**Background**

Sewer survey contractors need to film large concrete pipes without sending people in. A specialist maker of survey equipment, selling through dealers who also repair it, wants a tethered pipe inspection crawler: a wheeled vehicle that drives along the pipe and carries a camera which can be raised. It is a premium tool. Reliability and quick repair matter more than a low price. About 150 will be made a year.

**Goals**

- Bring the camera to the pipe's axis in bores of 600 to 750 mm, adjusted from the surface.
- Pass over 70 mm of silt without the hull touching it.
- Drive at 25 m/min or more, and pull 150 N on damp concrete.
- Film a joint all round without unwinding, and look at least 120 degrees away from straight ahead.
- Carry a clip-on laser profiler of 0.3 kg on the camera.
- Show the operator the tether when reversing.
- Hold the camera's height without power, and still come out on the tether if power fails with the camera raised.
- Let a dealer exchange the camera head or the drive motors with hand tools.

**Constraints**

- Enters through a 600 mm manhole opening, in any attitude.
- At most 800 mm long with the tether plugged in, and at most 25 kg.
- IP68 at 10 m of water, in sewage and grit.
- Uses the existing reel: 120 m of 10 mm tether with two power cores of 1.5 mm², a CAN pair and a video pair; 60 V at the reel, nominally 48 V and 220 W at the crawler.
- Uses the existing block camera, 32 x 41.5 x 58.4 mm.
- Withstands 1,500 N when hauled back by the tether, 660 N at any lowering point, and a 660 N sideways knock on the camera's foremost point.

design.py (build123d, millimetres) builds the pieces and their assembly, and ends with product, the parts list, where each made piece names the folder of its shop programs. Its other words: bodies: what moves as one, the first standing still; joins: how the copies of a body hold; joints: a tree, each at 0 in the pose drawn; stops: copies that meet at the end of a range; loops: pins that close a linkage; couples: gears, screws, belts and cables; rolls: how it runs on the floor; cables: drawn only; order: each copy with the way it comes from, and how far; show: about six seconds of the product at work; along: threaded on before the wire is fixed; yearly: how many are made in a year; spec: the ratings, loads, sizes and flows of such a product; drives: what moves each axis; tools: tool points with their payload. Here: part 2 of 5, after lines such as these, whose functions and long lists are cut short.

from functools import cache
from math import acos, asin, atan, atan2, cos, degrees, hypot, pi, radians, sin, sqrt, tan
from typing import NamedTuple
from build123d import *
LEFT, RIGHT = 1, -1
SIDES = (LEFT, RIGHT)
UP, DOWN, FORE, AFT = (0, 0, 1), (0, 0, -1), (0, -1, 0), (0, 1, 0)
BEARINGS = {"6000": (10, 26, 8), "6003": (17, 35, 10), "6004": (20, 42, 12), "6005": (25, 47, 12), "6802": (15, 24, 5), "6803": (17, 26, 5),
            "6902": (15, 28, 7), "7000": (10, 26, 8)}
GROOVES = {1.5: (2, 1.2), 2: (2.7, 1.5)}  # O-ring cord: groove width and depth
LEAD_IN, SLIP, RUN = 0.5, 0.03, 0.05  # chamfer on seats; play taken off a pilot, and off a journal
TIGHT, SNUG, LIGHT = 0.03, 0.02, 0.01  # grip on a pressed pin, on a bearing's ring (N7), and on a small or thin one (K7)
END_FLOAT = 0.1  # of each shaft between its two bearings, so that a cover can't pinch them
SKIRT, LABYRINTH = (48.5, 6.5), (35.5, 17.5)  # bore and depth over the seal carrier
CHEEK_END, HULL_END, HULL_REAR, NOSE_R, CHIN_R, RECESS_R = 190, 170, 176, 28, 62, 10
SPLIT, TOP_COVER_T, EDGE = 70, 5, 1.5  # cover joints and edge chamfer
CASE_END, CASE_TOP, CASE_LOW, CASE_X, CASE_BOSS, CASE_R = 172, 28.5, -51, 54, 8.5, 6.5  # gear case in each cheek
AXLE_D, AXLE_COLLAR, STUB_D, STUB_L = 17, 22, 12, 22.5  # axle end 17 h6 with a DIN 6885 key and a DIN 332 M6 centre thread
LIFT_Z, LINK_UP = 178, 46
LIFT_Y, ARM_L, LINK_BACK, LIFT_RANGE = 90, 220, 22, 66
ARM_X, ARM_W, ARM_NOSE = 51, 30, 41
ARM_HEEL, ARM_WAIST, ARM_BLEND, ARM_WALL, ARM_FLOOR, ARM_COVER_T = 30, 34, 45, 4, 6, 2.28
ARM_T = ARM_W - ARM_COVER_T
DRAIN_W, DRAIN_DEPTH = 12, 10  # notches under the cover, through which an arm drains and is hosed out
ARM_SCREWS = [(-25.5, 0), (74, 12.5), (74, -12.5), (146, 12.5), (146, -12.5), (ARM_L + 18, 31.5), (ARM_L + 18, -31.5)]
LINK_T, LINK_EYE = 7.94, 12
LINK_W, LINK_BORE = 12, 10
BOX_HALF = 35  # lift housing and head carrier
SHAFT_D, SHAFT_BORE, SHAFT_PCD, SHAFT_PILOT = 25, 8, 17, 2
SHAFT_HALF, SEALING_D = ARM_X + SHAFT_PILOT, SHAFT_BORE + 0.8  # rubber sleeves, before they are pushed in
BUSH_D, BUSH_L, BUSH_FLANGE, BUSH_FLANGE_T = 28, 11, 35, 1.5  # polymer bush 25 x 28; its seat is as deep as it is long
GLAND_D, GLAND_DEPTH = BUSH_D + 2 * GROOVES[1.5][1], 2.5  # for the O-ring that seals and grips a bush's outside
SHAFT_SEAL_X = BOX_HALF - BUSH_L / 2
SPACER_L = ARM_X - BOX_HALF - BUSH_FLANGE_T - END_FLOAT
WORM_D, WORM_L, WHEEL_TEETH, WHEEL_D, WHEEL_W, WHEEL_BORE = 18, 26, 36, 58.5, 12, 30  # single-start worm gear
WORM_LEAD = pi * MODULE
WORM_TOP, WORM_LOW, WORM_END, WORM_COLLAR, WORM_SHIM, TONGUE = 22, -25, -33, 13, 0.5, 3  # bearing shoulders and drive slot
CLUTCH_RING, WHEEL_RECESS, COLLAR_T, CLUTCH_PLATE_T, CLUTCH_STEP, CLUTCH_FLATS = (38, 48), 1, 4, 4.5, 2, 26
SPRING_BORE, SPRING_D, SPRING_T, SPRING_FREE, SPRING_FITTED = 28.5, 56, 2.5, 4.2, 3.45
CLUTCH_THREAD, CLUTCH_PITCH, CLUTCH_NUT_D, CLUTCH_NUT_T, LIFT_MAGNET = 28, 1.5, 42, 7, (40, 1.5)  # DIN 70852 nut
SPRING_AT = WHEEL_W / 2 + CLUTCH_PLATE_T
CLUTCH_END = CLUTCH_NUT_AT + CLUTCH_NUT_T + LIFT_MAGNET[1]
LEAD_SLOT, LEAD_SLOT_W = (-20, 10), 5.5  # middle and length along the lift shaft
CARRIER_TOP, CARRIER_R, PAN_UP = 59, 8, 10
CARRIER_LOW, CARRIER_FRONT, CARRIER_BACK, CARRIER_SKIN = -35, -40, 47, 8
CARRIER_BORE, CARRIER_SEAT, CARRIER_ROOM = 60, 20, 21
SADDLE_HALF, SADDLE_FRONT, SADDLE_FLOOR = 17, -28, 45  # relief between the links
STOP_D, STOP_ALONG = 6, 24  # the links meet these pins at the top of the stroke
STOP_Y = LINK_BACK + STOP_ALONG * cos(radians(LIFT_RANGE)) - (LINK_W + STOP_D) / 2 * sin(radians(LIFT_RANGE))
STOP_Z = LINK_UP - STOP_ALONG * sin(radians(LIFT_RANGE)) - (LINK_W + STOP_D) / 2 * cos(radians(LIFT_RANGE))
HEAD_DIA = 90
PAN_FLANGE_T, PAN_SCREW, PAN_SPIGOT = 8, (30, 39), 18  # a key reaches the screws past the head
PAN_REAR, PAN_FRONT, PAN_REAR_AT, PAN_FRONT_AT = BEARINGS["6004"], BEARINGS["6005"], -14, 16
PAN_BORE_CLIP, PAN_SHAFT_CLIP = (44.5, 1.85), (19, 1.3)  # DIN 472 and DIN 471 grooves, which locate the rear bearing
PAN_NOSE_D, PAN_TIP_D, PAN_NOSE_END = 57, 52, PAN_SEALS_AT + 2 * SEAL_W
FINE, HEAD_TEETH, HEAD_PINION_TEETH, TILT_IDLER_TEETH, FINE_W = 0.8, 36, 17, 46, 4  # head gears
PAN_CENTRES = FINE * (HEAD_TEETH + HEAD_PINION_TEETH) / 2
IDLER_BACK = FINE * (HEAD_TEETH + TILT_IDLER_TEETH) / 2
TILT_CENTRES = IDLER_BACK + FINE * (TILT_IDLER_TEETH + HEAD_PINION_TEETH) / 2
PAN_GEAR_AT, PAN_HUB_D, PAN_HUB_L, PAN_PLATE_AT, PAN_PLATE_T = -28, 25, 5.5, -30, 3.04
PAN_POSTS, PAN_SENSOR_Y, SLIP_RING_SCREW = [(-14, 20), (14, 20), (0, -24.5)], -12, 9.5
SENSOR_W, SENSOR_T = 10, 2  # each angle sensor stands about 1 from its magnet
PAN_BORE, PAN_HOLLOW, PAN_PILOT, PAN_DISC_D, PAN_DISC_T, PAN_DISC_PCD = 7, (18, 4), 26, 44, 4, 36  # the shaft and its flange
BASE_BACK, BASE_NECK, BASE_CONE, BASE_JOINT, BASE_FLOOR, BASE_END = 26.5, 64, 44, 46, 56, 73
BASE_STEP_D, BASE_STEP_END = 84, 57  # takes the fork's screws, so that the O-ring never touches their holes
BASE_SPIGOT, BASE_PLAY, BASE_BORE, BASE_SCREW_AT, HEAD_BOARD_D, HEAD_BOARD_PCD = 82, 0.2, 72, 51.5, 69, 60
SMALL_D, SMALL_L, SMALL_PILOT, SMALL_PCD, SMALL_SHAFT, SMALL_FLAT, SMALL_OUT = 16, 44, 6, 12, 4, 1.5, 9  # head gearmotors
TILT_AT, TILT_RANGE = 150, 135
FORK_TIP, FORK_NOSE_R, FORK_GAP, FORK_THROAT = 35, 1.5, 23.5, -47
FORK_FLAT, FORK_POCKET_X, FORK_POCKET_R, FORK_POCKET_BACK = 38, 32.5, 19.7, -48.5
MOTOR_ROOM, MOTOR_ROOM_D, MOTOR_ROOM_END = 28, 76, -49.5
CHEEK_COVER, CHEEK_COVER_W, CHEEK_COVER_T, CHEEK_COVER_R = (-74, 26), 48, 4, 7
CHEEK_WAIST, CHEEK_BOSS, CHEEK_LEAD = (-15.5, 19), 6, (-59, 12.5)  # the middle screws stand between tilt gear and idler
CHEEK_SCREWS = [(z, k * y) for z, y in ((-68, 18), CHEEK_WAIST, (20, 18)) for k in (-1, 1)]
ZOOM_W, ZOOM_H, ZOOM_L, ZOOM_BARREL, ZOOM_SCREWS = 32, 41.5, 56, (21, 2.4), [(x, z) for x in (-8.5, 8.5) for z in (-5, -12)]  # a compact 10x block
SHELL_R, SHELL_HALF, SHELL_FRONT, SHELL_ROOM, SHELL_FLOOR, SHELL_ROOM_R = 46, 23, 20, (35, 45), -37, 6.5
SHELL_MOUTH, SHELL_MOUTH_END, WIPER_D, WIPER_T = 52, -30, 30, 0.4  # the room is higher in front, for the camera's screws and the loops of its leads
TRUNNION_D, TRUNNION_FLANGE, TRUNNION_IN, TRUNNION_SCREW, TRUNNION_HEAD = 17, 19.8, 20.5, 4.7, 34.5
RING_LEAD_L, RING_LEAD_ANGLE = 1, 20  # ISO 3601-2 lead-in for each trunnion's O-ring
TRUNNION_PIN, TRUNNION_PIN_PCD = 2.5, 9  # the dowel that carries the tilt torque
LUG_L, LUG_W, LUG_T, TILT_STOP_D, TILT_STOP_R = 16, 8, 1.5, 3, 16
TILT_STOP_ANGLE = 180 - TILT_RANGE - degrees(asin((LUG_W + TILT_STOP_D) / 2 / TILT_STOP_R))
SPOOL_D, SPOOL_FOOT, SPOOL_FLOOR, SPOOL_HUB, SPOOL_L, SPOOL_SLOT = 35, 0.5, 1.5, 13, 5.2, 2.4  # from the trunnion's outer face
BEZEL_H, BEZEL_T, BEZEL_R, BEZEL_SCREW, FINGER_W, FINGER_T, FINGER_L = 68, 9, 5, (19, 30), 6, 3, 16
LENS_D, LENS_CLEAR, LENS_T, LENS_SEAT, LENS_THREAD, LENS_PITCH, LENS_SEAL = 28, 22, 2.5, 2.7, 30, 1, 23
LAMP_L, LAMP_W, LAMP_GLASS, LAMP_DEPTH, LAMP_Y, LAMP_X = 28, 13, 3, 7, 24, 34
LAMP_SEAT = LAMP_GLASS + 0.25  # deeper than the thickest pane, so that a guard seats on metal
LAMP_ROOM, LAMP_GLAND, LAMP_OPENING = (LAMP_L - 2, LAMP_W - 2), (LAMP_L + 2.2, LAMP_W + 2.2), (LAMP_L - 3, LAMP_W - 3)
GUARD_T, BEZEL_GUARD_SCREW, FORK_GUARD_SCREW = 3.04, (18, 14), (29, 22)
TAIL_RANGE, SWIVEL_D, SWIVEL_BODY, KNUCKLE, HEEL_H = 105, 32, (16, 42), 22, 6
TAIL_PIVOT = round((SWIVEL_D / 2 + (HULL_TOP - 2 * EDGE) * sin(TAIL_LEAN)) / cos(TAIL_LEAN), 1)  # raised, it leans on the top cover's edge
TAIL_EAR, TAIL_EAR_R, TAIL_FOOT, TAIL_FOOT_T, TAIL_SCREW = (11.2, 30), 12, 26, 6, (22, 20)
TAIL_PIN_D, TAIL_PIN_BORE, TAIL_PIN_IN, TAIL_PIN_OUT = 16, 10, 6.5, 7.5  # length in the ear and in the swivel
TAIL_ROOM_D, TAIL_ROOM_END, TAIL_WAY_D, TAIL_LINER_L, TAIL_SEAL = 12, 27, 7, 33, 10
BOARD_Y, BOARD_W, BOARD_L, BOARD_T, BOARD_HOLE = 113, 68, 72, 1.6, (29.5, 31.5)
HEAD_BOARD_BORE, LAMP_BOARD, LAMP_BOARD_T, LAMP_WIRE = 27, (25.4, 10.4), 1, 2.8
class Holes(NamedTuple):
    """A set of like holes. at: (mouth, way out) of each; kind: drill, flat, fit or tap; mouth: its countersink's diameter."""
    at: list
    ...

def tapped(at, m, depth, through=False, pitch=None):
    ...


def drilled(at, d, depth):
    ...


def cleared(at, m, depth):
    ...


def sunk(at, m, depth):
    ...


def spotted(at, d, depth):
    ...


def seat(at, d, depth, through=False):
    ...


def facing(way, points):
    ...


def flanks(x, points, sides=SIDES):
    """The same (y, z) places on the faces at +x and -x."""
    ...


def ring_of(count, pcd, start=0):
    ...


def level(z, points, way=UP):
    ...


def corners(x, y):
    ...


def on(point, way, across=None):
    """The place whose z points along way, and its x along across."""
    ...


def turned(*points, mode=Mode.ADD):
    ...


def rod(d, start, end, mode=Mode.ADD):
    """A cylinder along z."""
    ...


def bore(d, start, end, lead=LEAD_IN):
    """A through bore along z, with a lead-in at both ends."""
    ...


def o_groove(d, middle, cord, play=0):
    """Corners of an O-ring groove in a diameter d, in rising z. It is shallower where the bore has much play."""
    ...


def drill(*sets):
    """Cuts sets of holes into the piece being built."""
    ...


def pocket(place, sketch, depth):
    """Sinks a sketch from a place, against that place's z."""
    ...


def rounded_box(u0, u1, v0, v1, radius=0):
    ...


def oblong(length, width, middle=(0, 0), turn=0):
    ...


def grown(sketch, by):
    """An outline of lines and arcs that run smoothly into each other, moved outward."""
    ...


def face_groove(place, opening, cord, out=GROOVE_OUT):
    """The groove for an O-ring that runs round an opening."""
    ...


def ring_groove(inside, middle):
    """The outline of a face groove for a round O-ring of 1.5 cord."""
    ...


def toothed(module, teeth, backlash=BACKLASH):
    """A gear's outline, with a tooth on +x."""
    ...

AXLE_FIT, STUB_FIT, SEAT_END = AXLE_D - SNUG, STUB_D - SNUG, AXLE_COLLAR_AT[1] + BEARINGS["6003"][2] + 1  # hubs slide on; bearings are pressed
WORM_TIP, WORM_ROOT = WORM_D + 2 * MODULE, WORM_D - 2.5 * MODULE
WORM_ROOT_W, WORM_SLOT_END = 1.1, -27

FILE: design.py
WORM_TOP_D = BEARINGS["7000"][0] - LIGHT  # g6: the upper bearing can't pass the wheel, so it goes in first, and this journal slides into it


@cache
def make_worm_blank():
    bore_d, _, width = BEARINGS["7000"]
    with BuildPart() as blank:
        turned((0, WORM_END), (bore_d, WORM_END, LEAD_IN), (bore_d, WORM_LOW), (WORM_COLLAR, WORM_LOW), (WORM_COLLAR, -WORM_L / 2),
               (WORM_TIP, -WORM_L / 2, 3), (WORM_TIP, WORM_L / 2, 3), (WORM_COLLAR, WORM_L / 2), (WORM_COLLAR, WORM_TOP), (WORM_TOP_D, WORM_TOP),
               (WORM_TOP_D, WORM_TOP + width, LEAD_IN), (0, WORM_TOP + width))
    return blank.part


@cache
def make_worm():
    """Right-handed and single-start: its lead angle is under 5 degrees, so the lift stays up without power."""
    over = WORM_TIP / 2 + 0.5
    mouth = WORM_ROOT_W / 2 + (over - WORM_ROOT / 2) * tan(radians(20))
    with BuildSketch(Plane.XZ) as gap:
        Polygon((WORM_ROOT / 2, -WORM_ROOT_W / 2), (over, -mouth), (over, mouth), (WORM_ROOT / 2, WORM_ROOT_W / 2), align=None)
    one_turn = Solid.sweep(gap.sketch.face(), Edge.make_helix(WORM_LEAD, WORM_LEAD, WORM_D / 2), is_frenet=True)
    with BuildPart() as worm:
        add(make_worm_blank())
        for k in range(-4, 4):
            add(Pos(0, 0, k * WORM_LEAD) * one_turn, mode=Mode.SUBTRACT)
        pocket(Pos(0, 0, WORM_SLOT_END), rounded_box(-TONGUE / 2, TONGUE / 2, -WORM_COLLAR / 2, WORM_COLLAR / 2), WORM_SLOT_END - WORM_END)
    return worm.part


PIVOT_SCREW_SPOTS, PIVOT_DOWEL_SPOTS = ring_of(4, SHAFT_PCD, 45), ring_of(2, SHAFT_PCD)
JOURNAL = SHAFT_D - RUN
SHAFT_TAPS = tapped(level(SHAFT_HALF, PIVOT_SCREW_SPOTS) + level(-SHAFT_HALF, PIVOT_SCREW_SPOTS, DOWN), 4, 9.5)
SHAFT_DOWELS = seat(level(SHAFT_HALF, PIVOT_DOWEL_SPOTS) + level(-SHAFT_HALF, PIVOT_DOWEL_SPOTS, DOWN), 3 - TIGHT, 6)
SHAFT_BORE_END, LEAD_SLOT_FLOOR = LEAD_SLOT[0] + LEAD_SLOT[1] / 2 - 2, 0
COLLAR_AT, WHEEL_SEAT, WHEEL_SEAT_END = -WHEEL_W / 2 - COLLAR_T, WHEEL_BORE - RUN, SPRING_AT - LEAD_IN


def lead_slot_outline():
    return on((SHAFT_D / 2, 0, LEAD_SLOT[0]), (1, 0, 0), UP) * oblong(LEAD_SLOT[1], LEAD_SLOT_W)


def clutch_flat_outline(k):
    """The flat toward +x (1) or -x (-1). It begins under the wheel's recess, so that the plate never bears on its end."""
    return on((k * WHEEL_BORE / 2, 0, 0), (k, 0, 0), UP) * rounded_box((WHEEL_W - WHEEL_RECESS) / 2, CLUTCH_END + 1, -WHEEL_BORE, WHEEL_BORE)


@cache
def make_lift_shaft_blank():
    with BuildPart() as blank:
        turned((SHAFT_BORE, -SHAFT_HALF, LEAD_IN), (JOURNAL, -SHAFT_HALF, LEAD_IN), *o_groove(JOURNAL, -SHAFT_SEAL_X, 2), (JOURNAL, COLLAR_AT),
               (CLUTCH_RING[1], COLLAR_AT, LEAD_IN), (CLUTCH_RING[1], -WHEEL_W / 2), (WHEEL_SEAT, -WHEEL_W / 2), (WHEEL_SEAT, WHEEL_SEAT_END, LEAD_IN),
               (CLUTCH_THREAD, WHEEL_SEAT_END), (CLUTCH_THREAD, CLUTCH_END, 1), (JOURNAL, CLUTCH_END), *o_groove(JOURNAL, SHAFT_SEAL_X, 2),
               (JOURNAL, SHAFT_HALF, LEAD_IN), (0, SHAFT_HALF), (0, SHAFT_BORE_END), (SHAFT_BORE, SHAFT_BORE_END))
    return blank.part


@cache
def make_lift_shaft():
    """Carries both arms. Its collar sets the wheel in the worm's plane, and is one face of the slip clutch.

    The head lead enters by a slot that turns it with the shaft, and leaves through the right-hand end.
    """
    with BuildPart() as shaft:
        add(make_lift_shaft_blank())
        for k in (1, -1):
            extrude(clutch_flat_outline(k), (WHEEL_BORE - CLUTCH_FLATS + RUN) / 2, dir=(-k, 0, 0), mode=Mode.SUBTRACT)
        extrude(lead_slot_outline(), SHAFT_D / 2 - LEAD_SLOT_FLOOR, dir=(-1, 0, 0), mode=Mode.SUBTRACT)
        drill(SHAFT_TAPS, SHAFT_DOWELS)
    return shaft.part


def clutch_bore_outline():
    with BuildSketch() as outline:
        Circle(WHEEL_BORE / 2 + RUN)
        Rectangle(CLUTCH_FLATS, 2 * WHEEL_BORE, mode=Mode.INTERSECT)
    return outline.sketch


@cache
def make_clutch_plate():
    """Slides on the shaft's flats, so that spring and nut never rub; it is stepped to clear the worm. Origin in its friction face."""
    outside = SPRING_D + 0.5
    with BuildPart() as plate:
        turned((0, 0), (CLUTCH_RING[1], 0), (CLUTCH_RING[1], CLUTCH_STEP), (outside, CLUTCH_STEP, 0.3), (outside, CLUTCH_PLATE_T), (0, CLUTCH_PLATE_T))
        extrude(clutch_bore_outline(), CLUTCH_PLATE_T, mode=Mode.SUBTRACT)
    return plate.part


CARRIER_PIN_L = SHAFT_HALF - BOX_HALF + BUSH_L - 0.5
PIN_TAPS = tapped(level(0, PIVOT_SCREW_SPOTS), 4, 9.5)
PIN_DOWELS = seat(level(0, PIVOT_DOWEL_SPOTS), 3 - TIGHT, 6)


@cache
def make_carrier_pin():
    """Hollow pivot at an arm's nose. Origin in the end that the arm is screwed to."""
    with BuildPart() as pin:
        turned((SHAFT_BORE, -CARRIER_PIN_L, LEAD_IN), (JOURNAL, -CARRIER_PIN_L, 1), *o_groove(JOURNAL, SHAFT_SEAL_X - SHAFT_HALF, 2),
               (JOURNAL, 0, LEAD_IN), (SHAFT_BORE, 0, LEAD_IN))
        drill(PIN_TAPS, PIN_DOWELS)
    return pin.part


@cache
def make_arm_spacer():
    with BuildPart() as spacer:
        turned((SHAFT_D, 0, LEAD_IN), (BUSH_FLANGE, 0, LEAD_IN), (BUSH_FLANGE, SPACER_L, LEAD_IN), (SHAFT_D, SPACER_L, LEAD_IN))
    return spacer.part


def dog_bone(length, first, second, waist, blend):
    """Two round ends joined by a blended bar, from the origin along +x."""
    with BuildSketch() as bone:
        add(rounded_box(0, length, -waist / 2, waist / 2))
        Circle(first)
        with Locations((length, 0)):
            Circle(second)
        fillet([v for v in bone.vertices() if abs(abs(v.Y) - waist / 2) < 0.01], blend)
    return bone.sketch


def arm_outline(inset=0):
    return dog_bone(ARM_L, ARM_HEEL - inset, ARM_NOSE - inset, ARM_WAIST - 2 * inset, ARM_BLEND + inset)


def arm_room_outline():
    boss = 4
    with BuildSketch() as room:
        add(arm_outline(ARM_WALL))
        with Locations(*ARM_SCREWS):
            Circle(boss, mode=Mode.SUBTRACT)
        fillet([v for v in room.vertices() if any(abs(hypot(v.X - x, v.Y - y) - boss) < 0.01 for x, y in ARM_SCREWS)], 5)
    return room.sketch


ARM_PIVOTS = [(0, 0), (ARM_L, 0)]
ARM_PILOTS = seat(level(0, ARM_PIVOTS, DOWN), SHAFT_D, SHAFT_PILOT)
ARM_LEAD_HOLES = drilled(level(SHAFT_PILOT, ARM_PIVOTS, DOWN), SHAFT_BORE, ARM_FLOOR - SHAFT_PILOT)
ARM_PIVOT_HOLES = cleared(level(SHAFT_PILOT, [(x + u, v) for x, _ in ARM_PIVOTS for u, v in PIVOT_SCREW_SPOTS], DOWN), 4, ARM_FLOOR - SHAFT_PILOT)
ARM_DOWELS = seat(level(SHAFT_PILOT, [(x + u, v) for x, _ in ARM_PIVOTS for u, v in PIVOT_DOWEL_SPOTS], DOWN), 3 + SLIP, ARM_FLOOR - SHAFT_PILOT, True)
ARM_TAPS = tapped(level(ARM_T, ARM_SCREWS), 3, 7)
ARM_DRAINS = [Pos(x, k * (radius - ARM_WALL / 2), ARM_T) * Rot(0, 0, 90) for x, radius in ((0, ARM_HEEL), (ARM_L, ARM_NOSE)) for k in (-1, 1)]


@cache
def make_lift_arm():
    """Hollow, for the head lead; the same piece serves both sides. Origin at the lift shaft, in its inner face."""
    with BuildPart() as arm:
        extrude(arm_outline(), ARM_T)
        chamfer(arm.edges().group_by(Axis.Z)[0], EDGE)
        pocket(Pos(0, 0, ARM_T), arm_room_outline(), ARM_T - ARM_FLOOR)
        for place in ARM_DRAINS:
            pocket(place, oblong(2 * DRAIN_W, DRAIN_W), DRAIN_DEPTH)
        drill(ARM_PILOTS, ARM_LEAD_HOLES, ARM_PIVOT_HOLES, ARM_DOWELS, ARM_TAPS)
    return arm.part


ARM_COVER_HOLES = cleared(level(ARM_COVER_T, ARM_SCREWS), 3, ARM_COVER_T)


@cache
def make_arm_cover():
    with BuildPart() as cover:
        extrude(arm_outline(), ARM_COVER_T)
        drill(ARM_COVER_HOLES)
    return cover.part


LINK_HOLES = Holes(level(LINK_T, ARM_PIVOTS), LINK_BORE, LINK_T, "fit", through=True)


def link_outline():
    return dog_bone(ARM_L, LINK_EYE, LINK_EYE, LINK_W, 20)


@cache
def make_lift_link():
    """The parallelogram's upper side, which keeps the head level."""
    with BuildPart() as link:
        extrude(link_outline(), LINK_T)
        drill(LINK_HOLES)
    return link.part


PAN_SCREW_SPOTS = corners(*PAN_SCREW)
CARRIER_MOUTH = seat(facing(FORE, [(0, CARRIER_FRONT, PAN_UP)]), CARRIER_BORE, CARRIER_SEAT)
CARRIER_PAN_TAPS = tapped(facing(FORE, [(x, CARRIER_FRONT, PAN_UP + z) for x, z in PAN_SCREW_SPOTS]), 4, 9.5)
CARRIER_GLANDS = seat(flanks(BOX_HALF, [(0, 0)]), GLAND_D, GLAND_DEPTH)
CARRIER_BUSHES = Holes(flanks(BOX_HALF - GLAND_DEPTH, [(0, 0)]), BUSH_D, BUSH_L - GLAND_DEPTH + 0.2, "fit")
CARRIER_LEAD_HOLES = drilled(flanks(BOX_HALF - BUSH_L, [(0, 0)]), 12, 6)
CARRIER_LINK_TAPS = tapped(flanks(BOX_HALF, [(LINK_BACK, LINK_UP)]), 6, 12.5)
CARRIER_STOPS = seat(flanks(BOX_HALF, [(STOP_Y, STOP_Z)]), STOP_D - TIGHT, 8)
CARRIER_VALVE_TAP = tapped(facing(AFT, [(0, CARRIER_BACK, -6)]), 8, CARRIER_SKIN, True, 1)


def carrier_room_outline():
    with BuildSketch() as room:
        Circle(CARRIER_BORE / 2 - 0.3)
        Rectangle(2 * CARRIER_ROOM, CARRIER_BORE, mode=Mode.INTERSECT)
        fillet([v for v in room.vertices() if abs(abs(v.X) - CARRIER_ROOM) < 0.01], 10)
    return room.sketch


def saddle_outline():
    return rounded_box(-SADDLE_HALF, SADDLE_HALF, SADDLE_FRONT, CARRIER_BACK + 20, RECESS_R)


@cache
def make_head_carrier():
    """Hangs level between arms and links, and houses the pan drive. Origin on the arms' front pivot."""
    face = on((0, CARRIER_FRONT, 0), FORE, (1, 0, 0))
    with BuildPart() as carrier:
        extrude(face * rounded_box(-BOX_HALF, BOX_HALF, CARRIER_LOW, CARRIER_TOP, CARRIER_R), CARRIER_BACK - CARRIER_FRONT, dir=AFT)
        chamfer(carrier.edges().group_by(Axis.Y)[-1], 2 * EDGE)
        pocket(face * Pos(0, PAN_UP), carrier_room_outline(), CARRIER_BACK - CARRIER_FRONT - CARRIER_SKIN)
        pocket(Pos(0, 0, CARRIER_TOP), saddle_outline(), CARRIER_TOP - SADDLE_FLOOR)
        drill(CARRIER_MOUTH, CARRIER_PAN_TAPS, CARRIER_GLANDS, CARRIER_BUSHES, CARRIER_LEAD_HOLES, CARRIER_LINK_TAPS, CARRIER_STOPS, CARRIER_VALVE_TAP)
    return carrier.part


# ================================================================ camera head; each piece's z points forward, its y up
PAN_SCREWS = cleared(level(PAN_FLANGE_T, PAN_SCREW_SPOTS), 4, PAN_FLANGE_T)
PAN_POST_TAPS = tapped(level(-PAN_SPIGOT, PAN_POSTS, DOWN), 3, 7)
PAN_SEAL_AT, PAN_SHOULDER_D, PAN_BLANK_D, PAN_EDGE = -6, 37, 110, 1


def pan_flange_outline():
    return rounded_box(-BOX_HALF, BOX_HALF, CARRIER_LOW - PAN_UP, PAN_UP - CARRIER_LOW, CARRIER_R)


@cache
def make_pan_housing_blank():
    spigot, front, rear, step = CARRIER_BORE - SLIP, PAN_FRONT[1] - LIGHT, PAN_REAR[1], BASE_BACK + SKIRT[1] - 0.5
    (groove, width), clip = PAN_BORE_CLIP, PAN_REAR_AT + PAN_REAR[2]
    with BuildPart() as blank:
        turned((PAN_SHOULDER_D, -PAN_SPIGOT), (spigot, -PAN_SPIGOT, 1), *o_groove(spigot, PAN_SEAL_AT, 1.5), (spigot, 0), (PAN_BLANK_D, 0),
               (PAN_BLANK_D, PAN_FLANGE_T), (PAN_NOSE_D, PAN_FLANGE_T), (PAN_NOSE_D, step, LEAD_IN), (PAN_TIP_D, step), (PAN_TIP_D, PAN_NOSE_END, LEAD_IN),
               (front, PAN_NOSE_END, LEAD_IN), (front, PAN_FRONT_AT), (rear, PAN_FRONT_AT, LEAD_IN), (rear, clip + width), (groove, clip + width),
               (groove, clip), (rear, clip), (rear, PAN_REAR_AT), (PAN_SHOULDER_D, PAN_REAR_AT))
    return blank.part


@cache
def make_pan_housing():
    """Carries the pan shaft's bearings, seals and drive. With it the whole head plugs into the carrier, and comes off by four screws."""
    with BuildPart() as housing:
        add(make_pan_housing_blank())
        extrude(pan_flange_outline(), PAN_NOSE_END, both=True, mode=Mode.INTERSECT)
        chamfer(housing.faces().filter_by_position(Axis.Z, PAN_FLANGE_T - 0.01, PAN_FLANGE_T + 0.01)[0].outer_wire().edges(), PAN_EDGE)
        drill(PAN_SCREWS, PAN_POST_TAPS)
    return housing.part


PAN_SHAFT_BACK, PAN_GEAR_END, PAN_END, PAN_FLAT = PAN_GEAR_AT - 1, PAN_GEAR_AT + FINE_W + PAN_HUB_L, BASE_FLOOR + PAN_DISC_T, 7.5
PAN_GRUB_AT = PAN_GEAR_AT + FINE_W + PAN_HUB_L / 2
PAN_SHOULDER, PAN_PASS, PAN_TRACK_END = PAN_REAR_AT + PAN_REAR[2], PAN_FRONT[0] - RUN, BASE_BACK + LABYRINTH[1]  # the front bearing slides over the pass
PAN_TRACK_D = PAN_FRONT[0] - LIGHT  # g6: the front bearing floats on the shaft, and only the rear one, which a tube can back, is pressed
PAN_DISC_SPOTS, PAN_DOWEL_SPOT = ring_of(6, PAN_DISC_PCD), ring_of(1, PAN_DISC_PCD, 30)
PAN_DISC_SCREWS = sunk(level(PAN_END, PAN_DISC_SPOTS), 3, PAN_DISC_T)
PAN_DISC_DOWEL = seat(level(PAN_END, PAN_DOWEL_SPOT), 3 + SLIP, PAN_DISC_T, True)
PAN_VENT = drilled(facing((1, 0, 0), [(PAN_REAR[0] / 2, 0, PAN_REAR_AT - 3)]), 1.5, (PAN_REAR[0] - PAN_BORE) / 2 + 0.5)


def pan_flat_outline():
    return on((AXLE_D / 2, 0, PAN_GRUB_AT), (1, 0, 0), UP) * rounded_box(-2.5, 2.5, -AXLE_D, AXLE_D)


@cache
def make_pan_shaft():
    """Hollow, for the slip ring's wires and for the nitrogen that a cross hole lets into the head. Its flange is screwed to the head base from inside."""
    rear, front, pilot, (groove, width) = PAN_REAR[0], PAN_TRACK_D, PAN_PILOT - SLIP, PAN_SHAFT_CLIP
    with BuildPart() as shaft:
        turned((PAN_BORE, PAN_SHAFT_BACK, LEAD_IN), (AXLE_FIT, PAN_SHAFT_BACK, 0.3), (AXLE_FIT, PAN_GEAR_END), (rear, PAN_GEAR_END, LEAD_IN),
               (rear, PAN_REAR_AT - width), (groove, PAN_REAR_AT - width), (groove, PAN_REAR_AT), (rear, PAN_REAR_AT), (rear, PAN_SHOULDER),
               (PAN_PASS, PAN_SHOULDER, 1), (PAN_PASS, PAN_FRONT_AT - 1), (front, PAN_FRONT_AT - 0.5), (front, PAN_TRACK_END), (pilot, PAN_TRACK_END + 1),
               (pilot, BASE_FLOOR), (PAN_DISC_D, BASE_FLOOR), (PAN_DISC_D, PAN_END), (PAN_HOLLOW[0], PAN_END, LEAD_IN), PAN_HOLLOW, (PAN_BORE, PAN_HOLLOW[1]))
        extrude(pan_flat_outline(), AXLE_D / 2 - PAN_FLAT, dir=(-1, 0, 0), mode=Mode.SUBTRACT)
        drill(PAN_VENT, PAN_DISC_SCREWS, PAN_DISC_DOWEL)
    return shaft.part


PAN_GRUB = tapped(facing((1, 0, 0), [(PAN_HUB_D / 2, 0, PAN_GRUB_AT - PAN_GEAR_AT)]), 3, (PAN_HUB_D - AXLE_D) / 2 + 0.5, True)
FINE_BACKLASH = 0.08


@cache
def make_pan_gear():
    with BuildPart() as gear:
        extrude(toothed(FINE, HEAD_TEETH, FINE_BACKLASH), FINE_W, dir=UP)
        rod(PAN_HUB_D, FINE_W, FINE_W + PAN_HUB_L)
        bore(AXLE_D, 0, FINE_W + PAN_HUB_L, 0.3)
        drill(PAN_GRUB)
    return gear.part


def d_shape(d, flat):
    with BuildSketch() as shape:
        Circle(d / 2)
        add(rounded_box(flat, d, -d, d), mode=Mode.SUBTRACT)
    return shape.sketch


@cache
def make_head_pinion():
    """Bonded on a gearmotor's flatted shaft, for pan and for tilt."""
    with BuildPart() as pinion:
        extrude(toothed(FINE, HEAD_PINION_TEETH, FINE_BACKLASH), FINE_W, dir=UP)
        extrude(d_shape(SMALL_SHAFT, SMALL_FLAT), FINE_W, mode=Mode.SUBTRACT)
    return pinion.part


SMALL_SCREW_SPOTS = ring_of(2, SMALL_PCD)
PLATE_POST_HOLES = cleared(level(0, PAN_POSTS), 3, PAN_PLATE_T)
PLATE_MOTOR_HOLES = drilled(level(0, [(x, PAN_CENTRES + y) for x, y in SMALL_SCREW_SPOTS]), 2.2, PAN_PLATE_T)
PLATE_MOTOR_HEADS = spotted(PLATE_MOTOR_HOLES.at, 4.2, 1)
PLATE_PILOT = Holes(level(0, [(0, PAN_CENTRES)]), SMALL_PILOT, PAN_PLATE_T, "fit", through=True)
PLATE_RING_TAPS = tapped(level(0, ring_of(2, 2 * SLIP_RING_SCREW)), 2.5, PAN_PLATE_T, True)
PLATE_WINDOWS = drilled(level(0, [(0, 0), (0, PAN_SENSOR_Y)]), 8, PAN_PLATE_T)


def sensor_seat_outline():
    half = SENSOR_W / 2 + 0.1
    return rounded_box(-half, half, PAN_SENSOR_Y - half, PAN_SENSOR_Y + half, 1.1)


def pan_plate_outline():
    return grown(carrier_room_outline(), -1)


@cache
def make_pan_plate():
    """Stands on three posts behind the pan gears, with the motor, slip ring, angle sensor and head socket. Origin in its front face."""
    with BuildPart() as plate:
        extrude(pan_plate_outline(), PAN_PLATE_T, dir=DOWN)
        pocket(Location(), sensor_seat_outline(), SENSOR_T)
        drill(PLATE_POST_HOLES, PLATE_MOTOR_HOLES, PLATE_MOTOR_HEADS, PLATE_PILOT, PLATE_RING_TAPS, PLATE_WINDOWS)
    return plate.part


def radial(d, z):
    return [((x * d / 2, y * d / 2, z), (x, y, 0)) for x, y in ring_of(4, 2, 45)]


HEAD_BOARD_SPOTS = ring_of(3, HEAD_BOARD_PCD, 90)
BASE_TAPS = tapped(radial(BASE_STEP_D, BASE_SCREW_AT), 3, 8)  # blind: they lie on the wet side of the O-ring
BASE_BOARD_TAPS = tapped(level(BASE_FLOOR, HEAD_BOARD_SPOTS), 3, 7)
BASE_SHAFT_TAPS = tapped(level(BASE_FLOOR, PAN_DISC_SPOTS), 3, 7)
BASE_DOWEL = seat(level(BASE_FLOOR, PAN_DOWEL_SPOT), 3 - TIGHT, 5)
BASE_SEAL_AT = BASE_END - 3
BASE_SKIRT, BASE_LABYRINTH = (PAN_NOSE_D + 1, BASE_BACK + SKIRT[1]), (PAN_TIP_D + 1, PAN_TRACK_END)  # over the pan housing's nose
BASE_GLAND = (PAN_PILOT + 2 * GROOVES[1.5][0], BASE_FLOOR - GROOVES[1.5][1])


@cache
def make_head_base():
    """Turns with the pan shaft, and holds the head board. Origin at the carrier's face."""
    spigot, step = BASE_SPIGOT - BASE_PLAY, BASE_STEP_D - BASE_PLAY
    with BuildPart() as base:
        turned((BASE_SKIRT[0], BASE_BACK), (BASE_NECK, BASE_BACK), (HEAD_DIA, BASE_CONE), (HEAD_DIA, BASE_JOINT, LEAD_IN), (step, BASE_JOINT),
               (step, BASE_STEP_END, LEAD_IN), (spigot, BASE_STEP_END), *o_groove(spigot, BASE_SEAL_AT, 1.5, BASE_PLAY), (spigot, BASE_END, 0.8),
               (BASE_BORE, BASE_END, LEAD_IN), (BASE_BORE, BASE_FLOOR), (BASE_GLAND[0], BASE_FLOOR), BASE_GLAND, (PAN_PILOT, BASE_GLAND[1], 0.3),
               (PAN_PILOT, PAN_TRACK_END), BASE_LABYRINTH, (BASE_LABYRINTH[0], BASE_SKIRT[1]), BASE_SKIRT)
        drill(BASE_TAPS, BASE_BOARD_TAPS, BASE_SHAFT_TAPS, BASE_DOWEL)
    return base.part


def cheek(s, x):
    """The place on the tilt axis whose z points outward on side s, with its x forward."""
    return on((s * x, 0, 0), (s, 0, 0), UP)


def in_cheeks(x, points, sides=SIDES):
    return flanks(x, [(y, z) for z, y in points], sides)


def cheek_pocket_outline():
    bosses = [(CHEEK_WAIST[0], k * CHEEK_WAIST[1]) for k in (-1, 1)]
    with BuildSketch() as outline:
        add(oblong(2 * FORK_POCKET_R - FORK_POCKET_BACK, 2 * FORK_POCKET_R, (FORK_POCKET_BACK / 2, 0)))
        with Locations(*bosses):
            Circle(CHEEK_BOSS, mode=Mode.SUBTRACT)
        fillet([v for v in outline.vertices() if abs(abs(v.Y) - FORK_POCKET_R) < 0.01 and abs(v.X - CHEEK_WAIST[0]) < CHEEK_BOSS], CASE_R)
    return outline.sketch


def cheek_flat_outline():
    return rounded_box(CHEEK_COVER[0] - 0.2, CHEEK_COVER[1] + 0.2, -HEAD_DIA, HEAD_DIA)


def motor_room_outline():
    """For the tilt motor, and for the turn of slack in each of the fork's leads."""
    with BuildSketch() as room:
        Circle(MOTOR_ROOM_D / 2)
        Rectangle(2 * MOTOR_ROOM, MOTOR_ROOM_D, mode=Mode.INTERSECT)
        fillet([v for v in room.vertices() if abs(abs(v.X) - MOTOR_ROOM) < 0.01], 10)
    return room.sketch


def window_outline():
    return oblong(LAMP_L, LAMP_W)


LAMP_STEPS = [("O-ring gland", LAMP_GLAND, GROOVES[1.5][0]), ("window seat", (LAMP_L, LAMP_W), LAMP_SEAT), ("lamp room", LAMP_ROOM, LAMP_DEPTH)]


def lamp_recess(place):
    """A seat for a window, with an O-ring round its edge, over the room for a lamp board."""
    for _, size, depth in LAMP_STEPS:
        pocket(place, oblong(*size), depth)

FORK_BACK, FORK_BORE_END = BASE_JOINT - TILT_AT, BASE_END - TILT_AT + 0.2
TILT_BEARING_X = FORK_POCKET_X - BEARINGS["6803"][2]
CHEEK_GROOVE_OUT, SHELL_GROOVE_OUT = 2.2, 2.2
FORK_LAMPS = [Pos(s * LAMP_X, 0, FORK_TIP) * Rot(0, 0, 90) for s in SIDES]
FORK_BEARINGS = seat(in_cheeks(FORK_POCKET_X, [(0, 0)]), BEARINGS["6803"][1] - LIGHT, BEARINGS["6803"][2])
FORK_RELIEFS = spotted(in_cheeks(TILT_BEARING_X, [(0, 0)]), 23.5, 0.4)
FORK_SEAL_BORES = Holes(in_cheeks(TILT_BEARING_X, [(0, 0)]), TRUNNION_D + 0.1, TILT_BEARING_X - FORK_GAP, "fit", through=True)
FORK_MOUTH_X, FORK_MOUTH_D = TILT_BEARING_X - FORK_RELIEFS.depth, FORK_SEAL_BORES.d + 2 * RING_LEAD_L * tan(radians(RING_LEAD_ANGLE))
FORK_COVER_TAPS = tapped(in_cheeks(FORK_FLAT, CHEEK_SCREWS), 3, 5)
FORK_LEAD_HOLES = drilled(in_cheeks(FORK_POCKET_X, [CHEEK_LEAD]), 6, FORK_POCKET_X - MOTOR_ROOM)
FORK_IDLER_PIN = seat(in_cheeks(FORK_POCKET_X, [(-IDLER_BACK, 0)], [LEFT]), 4 - TIGHT, 6.7)
FORK_MOTOR_PILOT = seat(in_cheeks(FORK_POCKET_X, [(-TILT_CENTRES, 0)], [LEFT]), SMALL_PILOT, FORK_POCKET_X - MOTOR_ROOM, True)
FORK_MOTOR_HOLES = drilled(in_cheeks(FORK_POCKET_X, [(-TILT_CENTRES, y) for y, _ in SMALL_SCREW_SPOTS], [LEFT]), 2.2, FORK_POCKET_X - MOTOR_ROOM)
FORK_MOTOR_HEADS = spotted(FORK_MOTOR_HOLES.at, 4.2, 2.2)
TILT_STOP_SPOTS = [(TILT_STOP_R * cos(radians(TILT_STOP_ANGLE)), k * TILT_STOP_R * sin(radians(TILT_STOP_ANGLE))) for k in (-1, 1)]
FORK_STOPS = seat(in_cheeks(FORK_POCKET_X, TILT_STOP_SPOTS, [RIGHT]), TILT_STOP_D - TIGHT, 6)
FORK_GUARD_TAPS = tapped(level(FORK_TIP, corners(*FORK_GUARD_SCREW)), 3, 6)
FORK_LAMP_WIRES = drilled(level(FORK_TIP - LAMP_DEPTH, [(s * LAMP_X, 0) for s in SIDES]), LAMP_WIRE, FORK_TIP - LAMP_DEPTH - FORK_POCKET_R + 0.5)
FORK_SCREWS = sunk(radial(HEAD_DIA, BASE_SCREW_AT - TILT_AT), 3, (HEAD_DIA - BASE_STEP_D) / 2 + 0.2)


@cache
def make_fork_blank():
    step = BASE_STEP_END - TILT_AT + 0.5
    with BuildPart() as blank:
        turned((0, MOTOR_ROOM_END), (2 * MOTOR_ROOM - 1, MOTOR_ROOM_END), (2 * MOTOR_ROOM - 1, FORK_BORE_END), (BASE_SPIGOT, FORK_BORE_END),
               (BASE_SPIGOT, step + 3), (BASE_STEP_D, step), (BASE_STEP_D, FORK_BACK, LEAD_IN), (HEAD_DIA, FORK_BACK, LEAD_IN), (HEAD_DIA, FORK_TIP), (0, FORK_TIP))
        fillet(blank.edges().group_by(Axis.Z)[-1], FORK_NOSE_R)
    return blank.part


@cache
def make_head_fork():
    """Gears in the left cheek, leads and tilt stops in the right one, and a lamp in each tip. Origin on the tilt axis."""
    with BuildPart() as fork:
        add(make_fork_blank())
        pocket(Pos(0, 0, FORK_TIP), rounded_box(-FORK_GAP, FORK_GAP, -HEAD_DIA, HEAD_DIA), FORK_TIP - FORK_THROAT)
        pocket(Pos(0, 0, MOTOR_ROOM_END), motor_room_outline(), MOTOR_ROOM_END - FORK_BORE_END)
        for s in SIDES:
            pocket(cheek(s, HEAD_DIA / 2), cheek_flat_outline(), HEAD_DIA / 2 - FORK_FLAT)
            pocket(cheek(s, FORK_FLAT), cheek_pocket_outline(), FORK_FLAT - FORK_POCKET_X)
            face_groove(cheek(s, FORK_FLAT), cheek_pocket_outline(), 1.5, CHEEK_GROOVE_OUT)
            with Locations(cheek(s, FORK_MOUTH_X - RING_LEAD_L / 2)):
                Cone(FORK_SEAL_BORES.d / 2, FORK_MOUTH_D / 2, RING_LEAD_L, mode=Mode.SUBTRACT)
        for place in FORK_LAMPS:
            lamp_recess(place)
        drill(FORK_BEARINGS, FORK_RELIEFS, FORK_SEAL_BORES, FORK_COVER_TAPS, FORK_LEAD_HOLES, FORK_IDLER_PIN, FORK_MOTOR_PILOT)
        drill(FORK_MOTOR_HOLES, FORK_MOTOR_HEADS, FORK_STOPS, FORK_LAMP_WIRES, FORK_GUARD_TAPS, FORK_SCREWS)
    return fork.part


CHEEK_COVER_SCREWS = sunk(level(CHEEK_COVER_T, CHEEK_SCREWS), 3, CHEEK_COVER_T)
CHEEK_RECESS = 2.2  # for sensor and leads


def cheek_recess_outline():
    return grown(cheek_pocket_outline(), -1)


@cache
def make_cheek_cover():
    with BuildPart() as cover:
        extrude(rounded_box(*CHEEK_COVER, -CHEEK_COVER_W / 2, CHEEK_COVER_W / 2, CHEEK_COVER_R), CHEEK_COVER_T)
        chamfer(cover.edges().group_by(Axis.Z)[-1], EDGE)
        extrude(cheek_recess_outline(), CHEEK_RECESS, dir=UP, mode=Mode.SUBTRACT)
        drill(CHEEK_COVER_SCREWS)
    return cover.part


TRUNNION_SCREW_SPOTS, TRUNNION_DOWEL_SPOT = ring_of(4, 2 * TRUNNION_SCREW), ring_of(1, TRUNNION_PIN_PCD, 45)
TRUNNION_SEAL_AT = (FORK_GAP + TILT_BEARING_X - 0.4) / 2 - TRUNNION_IN
TRUNNION_FLANGE_AT, TRUNNION_L = FORK_POCKET_X - TRUNNION_IN + END_FLOAT / 2, TRUNNION_HEAD - TRUNNION_IN
TILT_GEAR_AT = FORK_POCKET_X - TRUNNION_IN + 0.5
TRUNNION_BORE, LINER_BORE, TRUNNION_LEAD_IN, TRUNNION_GRIP, LUG_DISC, TILT_IDLER_BORE = 3.8, 3.2, 0.3, 9, 2 * LUG_L + 2, 4 + SLIP
TRUNNION_HOLES = drilled(level(TRUNNION_GRIP, TRUNNION_SCREW_SPOTS), 2.2, TRUNNION_GRIP)
TRUNNION_HEADS, TILT_GEAR_HEADS = (spotted(level(end, TRUNNION_SCREW_SPOTS), 4, end - TRUNNION_GRIP) for end in (TRUNNION_L, TILT_GEAR_AT + FINE_W))
TRUNNION_DOWEL = seat(level(0, TRUNNION_DOWEL_SPOT, DOWN), TRUNNION_PIN - SNUG, 3)
TILT_GEAR_MAGNET = spotted(level(TILT_GEAR_AT + FINE_W, [(0, 0)]), 3.1, 2)


def trunnion_corners(end):
    """The pilot in the shell, a groove for the O-ring in the fork, and a flange on the bearing."""
    d = TRUNNION_D - SNUG
    return [(d, 0, TRUNNION_LEAD_IN), *o_groove(d, TRUNNION_SEAL_AT, 1.5), (d, TRUNNION_FLANGE_AT), (TRUNNION_FLANGE, TRUNNION_FLANGE_AT), (TRUNNION_FLANGE, end)]


@cache
def make_tilt_gear():
    """The driven trunnion, with the angle sensor's cross-magnetised disc in its middle. Origin in the end that sits in the shell."""
    with BuildPart() as gear:
        turned((0, 0), *trunnion_corners(TILT_GEAR_AT), (0, TILT_GEAR_AT))
        extrude(Pos(0, 0, TILT_GEAR_AT) * toothed(FINE, HEAD_TEETH, FINE_BACKLASH), FINE_W, dir=UP)
        drill(TRUNNION_HOLES, TILT_GEAR_HEADS, TILT_GEAR_MAGNET, TRUNNION_DOWEL)
    return gear.part


def lug_outline():
    with BuildSketch() as lug:
        Circle(TRUNNION_FLANGE / 2)
        add(rounded_box(-LUG_L, 0, -LUG_W / 2, LUG_W / 2))
        fillet([v for v in lug.vertices() if abs(abs(v.Y) - LUG_W / 2) < 0.01 and v.X > 1 - LUG_L], 3.5)
    return lug.sketch


@cache
def make_tilt_trunnion_blank():
    under = TRUNNION_L - LUG_T
    with BuildPart() as blank:
        turned((TRUNNION_BORE, 0, TRUNNION_LEAD_IN), *trunnion_corners(under), (LUG_DISC, under), (LUG_DISC, TRUNNION_L), (TRUNNION_BORE, TRUNNION_L, TRUNNION_LEAD_IN))
    return blank.part


@cache
def make_tilt_trunnion():
    """The hollow trunnion, through which the camera's lead passes. Its lug meets the two stop pins, inside the dry cheek."""
    with BuildPart() as trunnion:
        add(make_tilt_trunnion_blank())
        extrude(lug_outline(), TRUNNION_L, mode=Mode.INTERSECT)
        drill(TRUNNION_HOLES, TRUNNION_HEADS, TRUNNION_DOWEL)
    return trunnion.part


def spool_hub_outline():
    """A ring with a slot toward +x, whose corners are rounded for the lead."""
    with BuildSketch() as hub:
        Circle(SPOOL_HUB / 2)
        add(rounded_box(0, SPOOL_HUB, -SPOOL_SLOT / 2, SPOOL_SLOT / 2), mode=Mode.SUBTRACT)
        fillet([v for v in hub.vertices() if v.X > 1], 2)
        Circle(LINER_BORE / 2 + SPOOL_FLOOR, mode=Mode.SUBTRACT)
    return hub.sketch


@cache
def make_lead_spool():
    """Turns with the hollow trunnion, by two pegs over its screws. The camera lead bends over its round mouth, and lies coiled on its flange, clear of lug and pins."""
    with BuildPart() as spool:
        turned((LINER_BORE, 0), (TRUNNION_D, 0), (TRUNNION_D, SPOOL_FOOT), (SPOOL_D, SPOOL_FOOT), (SPOOL_D, SPOOL_FLOOR), (LINER_BORE, SPOOL_FLOOR))
        fillet(spool.faces().sort_by(Axis.Z)[-1].inner_wires()[0].edges(), SPOOL_FLOOR - 0.2)
        extrude(Pos(0, 0, SPOOL_FLOOR) * spool_hub_outline(), SPOOL_L - SPOOL_FLOOR)
        with Locations(*TRUNNION_SCREW_SPOTS[::2]):
            rod(TRUNNION_HEADS.d - 0.4, -2, 0)
    return spool.part


TILT_IDLER_HUB, TILT_IDLER_FOOT, TILT_IDLER_PLAY = 10, 0.4, 0.3
TILT_IDLER_END = FORK_FLAT + CHEEK_RECESS - TILT_IDLER_PLAY - TRUNNION_IN - TILT_GEAR_AT


@cache
def make_tilt_idler():
    """Its hub runs between the cheek's floor and the cover, and keeps the teeth off both."""
    with BuildPart() as gear:
        extrude(toothed(FINE, TILT_IDLER_TEETH, FINE_BACKLASH), FINE_W, dir=UP)
        rod(TILT_IDLER_HUB, -TILT_IDLER_FOOT, TILT_IDLER_END)
        bore(TILT_IDLER_BORE, -TILT_IDLER_FOOT, TILT_IDLER_END, 0.3)
    return gear.part


SHELL_SEATS = Holes(in_cheeks(SHELL_HALF, [(0, 0)]), TRUNNION_D, SHELL_HALF - TRUNNION_IN, "fit", TRUNNION_D + 0.6)
SHELL_WALL, SHELL_SEAL = TRUNNION_IN - SHELL_ROOM[0] / 2, TRUNNION_D - GROOVES[1.5][0] - 1.5  # under each seat, and the O-ring in its floor
SHELL_TRUNNION_TAPS = tapped(in_cheeks(TRUNNION_IN, TRUNNION_SCREW_SPOTS), 2, SHELL_WALL, True)
SHELL_DOWELS = seat([((s * TRUNNION_IN, -s * y, z), (s, 0, 0)) for s in SIDES for z, y in TRUNNION_DOWEL_SPOT], TRUNNION_PIN + SLIP, SHELL_WALL, True)
SHELL_LEAD_HOLE = drilled(in_cheeks(TRUNNION_IN, [(0, 0)], [RIGHT]), 4.8, SHELL_WALL)
SHELL_BEZEL_TAPS = tapped(level(SHELL_FRONT, corners(*BEZEL_SCREW)), 2.5, 7)
SHELL_EDGE = 1


def shell_room_outline(height=SHELL_MOUTH):
    return rounded_box(-SHELL_ROOM[0] / 2, SHELL_ROOM[0] / 2, -height / 2, height / 2, SHELL_ROOM_R)


def barrel_outline(front=SHELL_FRONT):
    with BuildSketch() as barrel:
        Circle(SHELL_R)
        add(rounded_box(-SHELL_R - 1, front, -BEZEL_H / 2, BEZEL_H / 2), mode=Mode.INTERSECT)
    return barrel.sketch


@cache
def make_tilt_shell():
    """A flattened barrel about the tilt axis, open at the front for the zoom module."""
    with BuildPart() as shell:
        extrude(cheek(LEFT, 0) * barrel_outline(), SHELL_HALF, both=True)
        chamfer([edge for edge in shell.edges() if abs(edge.center().X) > SHELL_HALF - 0.01 and edge.center().Z < SHELL_FRONT - 0.01], SHELL_EDGE)
        pocket(Pos(0, 0, SHELL_FRONT), shell_room_outline(SHELL_ROOM[1]), SHELL_FRONT - SHELL_FLOOR)
        pocket(Pos(0, 0, SHELL_FRONT), shell_room_outline(), SHELL_FRONT - SHELL_MOUTH_END)
        face_groove(Pos(0, 0, SHELL_FRONT), shell_room_outline(), 1.5, SHELL_GROOVE_OUT)
        for s in SIDES:
            pocket(cheek(s, TRUNNION_IN), ring_groove(SHELL_SEAL, (0, 0)), GROOVES[1.5][1])
        drill(SHELL_SEATS, SHELL_TRUNNION_TAPS, SHELL_DOWELS, SHELL_LEAD_HOLE, SHELL_BEZEL_TAPS)
    return shell.part


BEZEL_LAMPS = [Pos(0, k * LAMP_Y, BEZEL_T) for k in (1, -1)]
BEZEL_HOLES = drilled(level(BEZEL_T, corners(*BEZEL_SCREW)), 2.7, BEZEL_T)
BEZEL_HEADS = spotted(BEZEL_HOLES.at, 4.8, 3)
BEZEL_THREAD = Holes(level(BEZEL_T, [(0, 0)]), LENS_THREAD, 4.5, "tap", through=True, pitch=LENS_PITCH)
BEZEL_LENS_ROOM = spotted(BEZEL_THREAD.at, LENS_THREAD - LENS_PITCH, BEZEL_T - LENS_SEAT)
BEZEL_GLAND = spotted(level(LENS_SEAT, [(0, 0)]), LENS_SEAL + 3.4, GROOVES[1.5][1])
BEZEL_APERTURE = drilled(level(LENS_SEAT, [(0, 0)]), LENS_CLEAR, LENS_SEAT)
BEZEL_LAMP_WIRES = drilled(level(BEZEL_T - LAMP_DEPTH, [(0, k * LAMP_Y) for k in (1, -1)]), LAMP_WIRE, BEZEL_T - LAMP_DEPTH)
BEZEL_GUARD_TAPS = tapped(level(BEZEL_T, corners(*BEZEL_GUARD_SCREW)), 3, 6)
BEZEL_ZOOM_HOLES = cleared(facing((0, -1, 0), [(x, -ZOOM_H / 2 - FINGER_T, z) for x, z in ZOOM_SCREWS]), 2, FINGER_T)


def finger_outline():
    with BuildSketch() as fingers:
        with Locations(*[(x, -(ZOOM_H + FINGER_T) / 2) for x, _ in ZOOM_SCREWS[::2]]):
            Rectangle(FINGER_W, FINGER_T)
    return fingers.sketch


@cache
def make_lamp_bezel():
    """The shell's front: the lens window between two lamps, and two fingers that carry the zoom module by its base. Origin in its back face."""
    with BuildPart() as bezel:
        extrude(rounded_box(-SHELL_HALF, SHELL_HALF, -BEZEL_H / 2, BEZEL_H / 2, BEZEL_R), BEZEL_T)
        chamfer(bezel.edges().group_by(Axis.Z)[-1], LEAD_IN)
        extrude(finger_outline(), -FINGER_L)
        for place in BEZEL_LAMPS:
            lamp_recess(place)
        drill(BEZEL_HOLES, BEZEL_HEADS, BEZEL_THREAD, BEZEL_LENS_ROOM, BEZEL_GLAND, BEZEL_APERTURE, BEZEL_LAMP_WIRES, BEZEL_GUARD_TAPS, BEZEL_ZOOM_HOLES)
    return bezel.part


LENS_RING_T = BEZEL_T - LENS_SEAT - LENS_T
LENS_RING_PINS = spotted(level(LENS_RING_T, ring_of(2, (LENS_CLEAR + LENS_THREAD) / 2)), 1.5, 1.5)


@cache
def make_lens_ring():
    """Ring nut M30 x 1 that presses the window on its O-ring."""
    with BuildPart() as ring:
        turned((LENS_CLEAR, 0), (LENS_THREAD, 0, LEAD_IN), (LENS_THREAD, LENS_RING_T, LEAD_IN), (LENS_CLEAR, LENS_RING_T, LEAD_IN))
        drill(LENS_RING_PINS)
    return ring.part


BEZEL_GUARD_HOLES = cleared(level(GUARD_T, corners(*BEZEL_GUARD_SCREW)), 3, GUARD_T)
FORK_GUARD_HOLES = cleared(level(GUARD_T, corners(*FORK_GUARD_SCREW)[2:]), 3, GUARD_T)


def bezel_guard_outline():
    with BuildSketch() as guard:
        RectangleRounded(2 * SHELL_HALF - 2 * LEAD_IN, BEZEL_H - 2, BEZEL_R)
        Circle(LENS_CLEAR / 2 + 2, mode=Mode.SUBTRACT)
        for k in (1, -1):
            add(oblong(*LAMP_OPENING, (0, k * LAMP_Y)), mode=Mode.SUBTRACT)
    return guard.sketch


@cache
def make_bezel_guard():
    """Holds the shell's two lamp windows against the nitrogen, and stands proud of all three."""
    with BuildPart() as guard:
        extrude(bezel_guard_outline(), GUARD_T)
        drill(BEZEL_GUARD_HOLES)
    return guard.part


def fork_guard_outline():
    with BuildSketch() as guard:
        Circle(HEAD_DIA / 2 - FORK_NOSE_R)
        add(rounded_box(FORK_GAP + LEAD_IN, HEAD_DIA, -HEAD_DIA, HEAD_DIA), mode=Mode.INTERSECT)
        fillet([v for v in guard.vertices() if v.X < LAMP_X], 3)
        add(oblong(*LAMP_OPENING, (LAMP_X, 0), 90), mode=Mode.SUBTRACT)
    return guard.sketch


@cache
def make_fork_guard():
    """Takes the knocks on a tip of the fork, and holds its lamp window. Origin on the pan axis."""
    with BuildPart() as guard:
        extrude(fork_guard_outline(), GUARD_T)
        drill(FORK_GUARD_HOLES)
    return guard.part


# ================================================================ tail; each piece's z points aft, its y up, but the pin's z lies along the hinge
# The tether's cores pass the hinge on its axis, inside the sealed hull's nitrogen: they only twist, and no lead lies in the water.
TAIL_WAY_SPOT = (TAIL_SCREW[0], 0)
BRACKET_HOLES = cleared(level(0, corners(*TAIL_SCREW)[2:], DOWN), 5, TAIL_FOOT_T)
BRACKET_WAY = drilled(level(0, [TAIL_WAY_SPOT], DOWN), TAIL_WAY_D, TAIL_PIVOT)
BRACKET_SEAT = seat(facing((-1, 0, 0), [(TAIL_EAR[0], 0, TAIL_PIVOT)]), TAIL_PIN_D - TIGHT, TAIL_PIN_IN)
BRACKET_ROOM = spotted(facing((-1, 0, 0), [(TAIL_EAR[0] + TAIL_PIN_IN, 0, TAIL_PIVOT)]), TAIL_ROOM_D, TAIL_ROOM_END - TAIL_EAR[0] - TAIL_PIN_IN)


def ear_outline():
    with BuildSketch(Plane.YZ.offset(TAIL_EAR[0])) as ear:
        add(rounded_box(-TAIL_FOOT, TAIL_FOOT, 0, TAIL_FOOT_T))
        add(rounded_box(-TAIL_EAR_R, TAIL_EAR_R, 0, TAIL_PIVOT))
        fillet([v for v in ear.vertices() if abs(v.Y - TAIL_FOOT_T) < 0.01 and abs(v.X) < TAIL_FOOT - 1], 3.5)
        with Locations((0, TAIL_PIVOT)):
            Circle(TAIL_EAR_R)
    return ear.sketch


@cache
def make_tail_bracket():
    """One of the hinge's two hollow ears, sealed to the hull by an O-ring. The same piece serves both sides."""
    with BuildPart() as bracket:
        extrude(ear_outline(), TAIL_EAR[1] - TAIL_EAR[0], dir=(1, 0, 0))
        extrude(ring_groove(TAIL_SEAL, TAIL_WAY_SPOT), GROOVES[1.5][1], mode=Mode.SUBTRACT)
        drill(BRACKET_SEAT, BRACKET_ROOM, BRACKET_WAY, BRACKET_HOLES)
    return bracket.part


TAIL_PIN_SEALS = (-TAIL_PIN_OUT / 2, TAIL_PIN_IN / 2)


@cache
def make_tail_pin():
    """Hollow journal, pressed into an ear, with an O-ring at each end. Origin in the ear's inner face."""
    journal = TAIL_PIN_D - RUN
    with BuildPart() as pin:
        turned((TAIL_PIN_BORE, -TAIL_PIN_OUT, LEAD_IN), (journal, -TAIL_PIN_OUT, LEAD_IN), *o_groove(journal, TAIL_PIN_SEALS[0], 1.5), (journal, 0),
               (TAIL_PIN_D, LEAD_IN), *o_groove(TAIL_PIN_D, TAIL_PIN_SEALS[1], 1.5), (TAIL_PIN_D, TAIL_PIN_IN, LEAD_IN), (TAIL_PIN_BORE, TAIL_PIN_IN, LEAD_IN))
    return pin.part


SWIVEL_SOCKET_TAP = tapped(level(SWIVEL_BODY[1], [(0, 0)]), 20, 13, pitch=1.5)
SWIVEL_BORE = seat(flanks(KNUCKLE / 2, [(0, 0)], [LEFT]), TAIL_PIN_D, KNUCKLE, True)
SWIVEL_FAR_MOUTH = seat(flanks(KNUCKLE / 2, [(0, 0)], [RIGHT]), TAIL_PIN_D, 1)


@cache
def make_swivel_blank():
    with BuildPart() as blank:
        turned((0, -TAIL_PIVOT), (SWIVEL_D, -TAIL_PIVOT), (SWIVEL_D, SWIVEL_BODY[1], 1), (TAIL_PIN_BORE, SWIVEL_BODY[1]), (TAIL_PIN_BORE, 0), (0, 0))
        drill(SWIVEL_SOCKET_TAP)
    return blank.part


def heel_slope():
    """What is cut off the knuckle, so that only its heel reaches the hull."""
    with BuildSketch(Plane.YZ) as slope:
        Polygon((HEEL_H - KNUCKLE / 2, -TAIL_PIVOT), (KNUCKLE / 2, -TAIL_PIVOT), (KNUCKLE / 2, -TAIL_PIN_D / 2), align=None)
    return slope.sketch


@cache
def make_tail_swivel():
    """Carries the tether socket. Level, its heel rests on the hull; it swings up for lowering. Origin on the pivot."""
    with BuildSketch() as round_the_knuckle:
        Circle(SWIVEL_D)
        Rectangle(KNUCKLE, KNUCKLE, mode=Mode.SUBTRACT)
    with BuildPart() as swivel:
        add(make_swivel_blank())
        pocket(Pos(0, 0, SWIVEL_BODY[0]), round_the_knuckle.sketch, SWIVEL_BODY[0] + TAIL_PIVOT)
        extrude(heel_slope(), KNUCKLE, both=True, mode=Mode.SUBTRACT)
        drill(SWIVEL_BORE, SWIVEL_FAR_MOUTH)
    return swivel.part


# ================================================================ boards
def hull_board():
    with BuildPart() as board:
        extrude(rounded_box(-BOARD_W / 2, BOARD_W / 2, -BOARD_L / 2, BOARD_L / 2, 3), BOARD_T)
        drill(drilled(level(BOARD_T, corners(*BOARD_HOLE)), 3.2, BOARD_T))
    return board.part


@cache
def make_power_board():
    return hull_board()


@cache
def make_drive_board():
    return hull_board()


@cache
def make_control_board():
    return hull_board()


@cache
def make_head_board():
    with BuildPart() as board:
        rod(HEAD_BOARD_D, 0, BOARD_T)
        drill(drilled(level(BOARD_T, [(0, 0)]), HEAD_BOARD_BORE, BOARD_T), drilled(level(BOARD_T, HEAD_BOARD_SPOTS), 3.2, BOARD_T))
    return board.part


@cache
def make_lamp_board():
    with BuildPart() as board:
        extrude(oblong(*LAMP_BOARD), LAMP_BOARD_T)
        drill(drilled(level(LAMP_BOARD_T, [(0, 0)]), LAMP_WIRE, LAMP_BOARD_T))
    return board.part


# ================================================================ bought parts
def hexagon(flats, start, end, mode=Mode.ADD):
    with BuildSketch(Plane.XY.offset(start)) as shape:
        RegularPolygon(flats / 2, 6, major_radius=False)
    extrude(shape.sketch, end - start, mode=mode)


def shank(m, length, top=0):
    return [(0, -length), (m, -length, 0.12 * m), (m, top)]
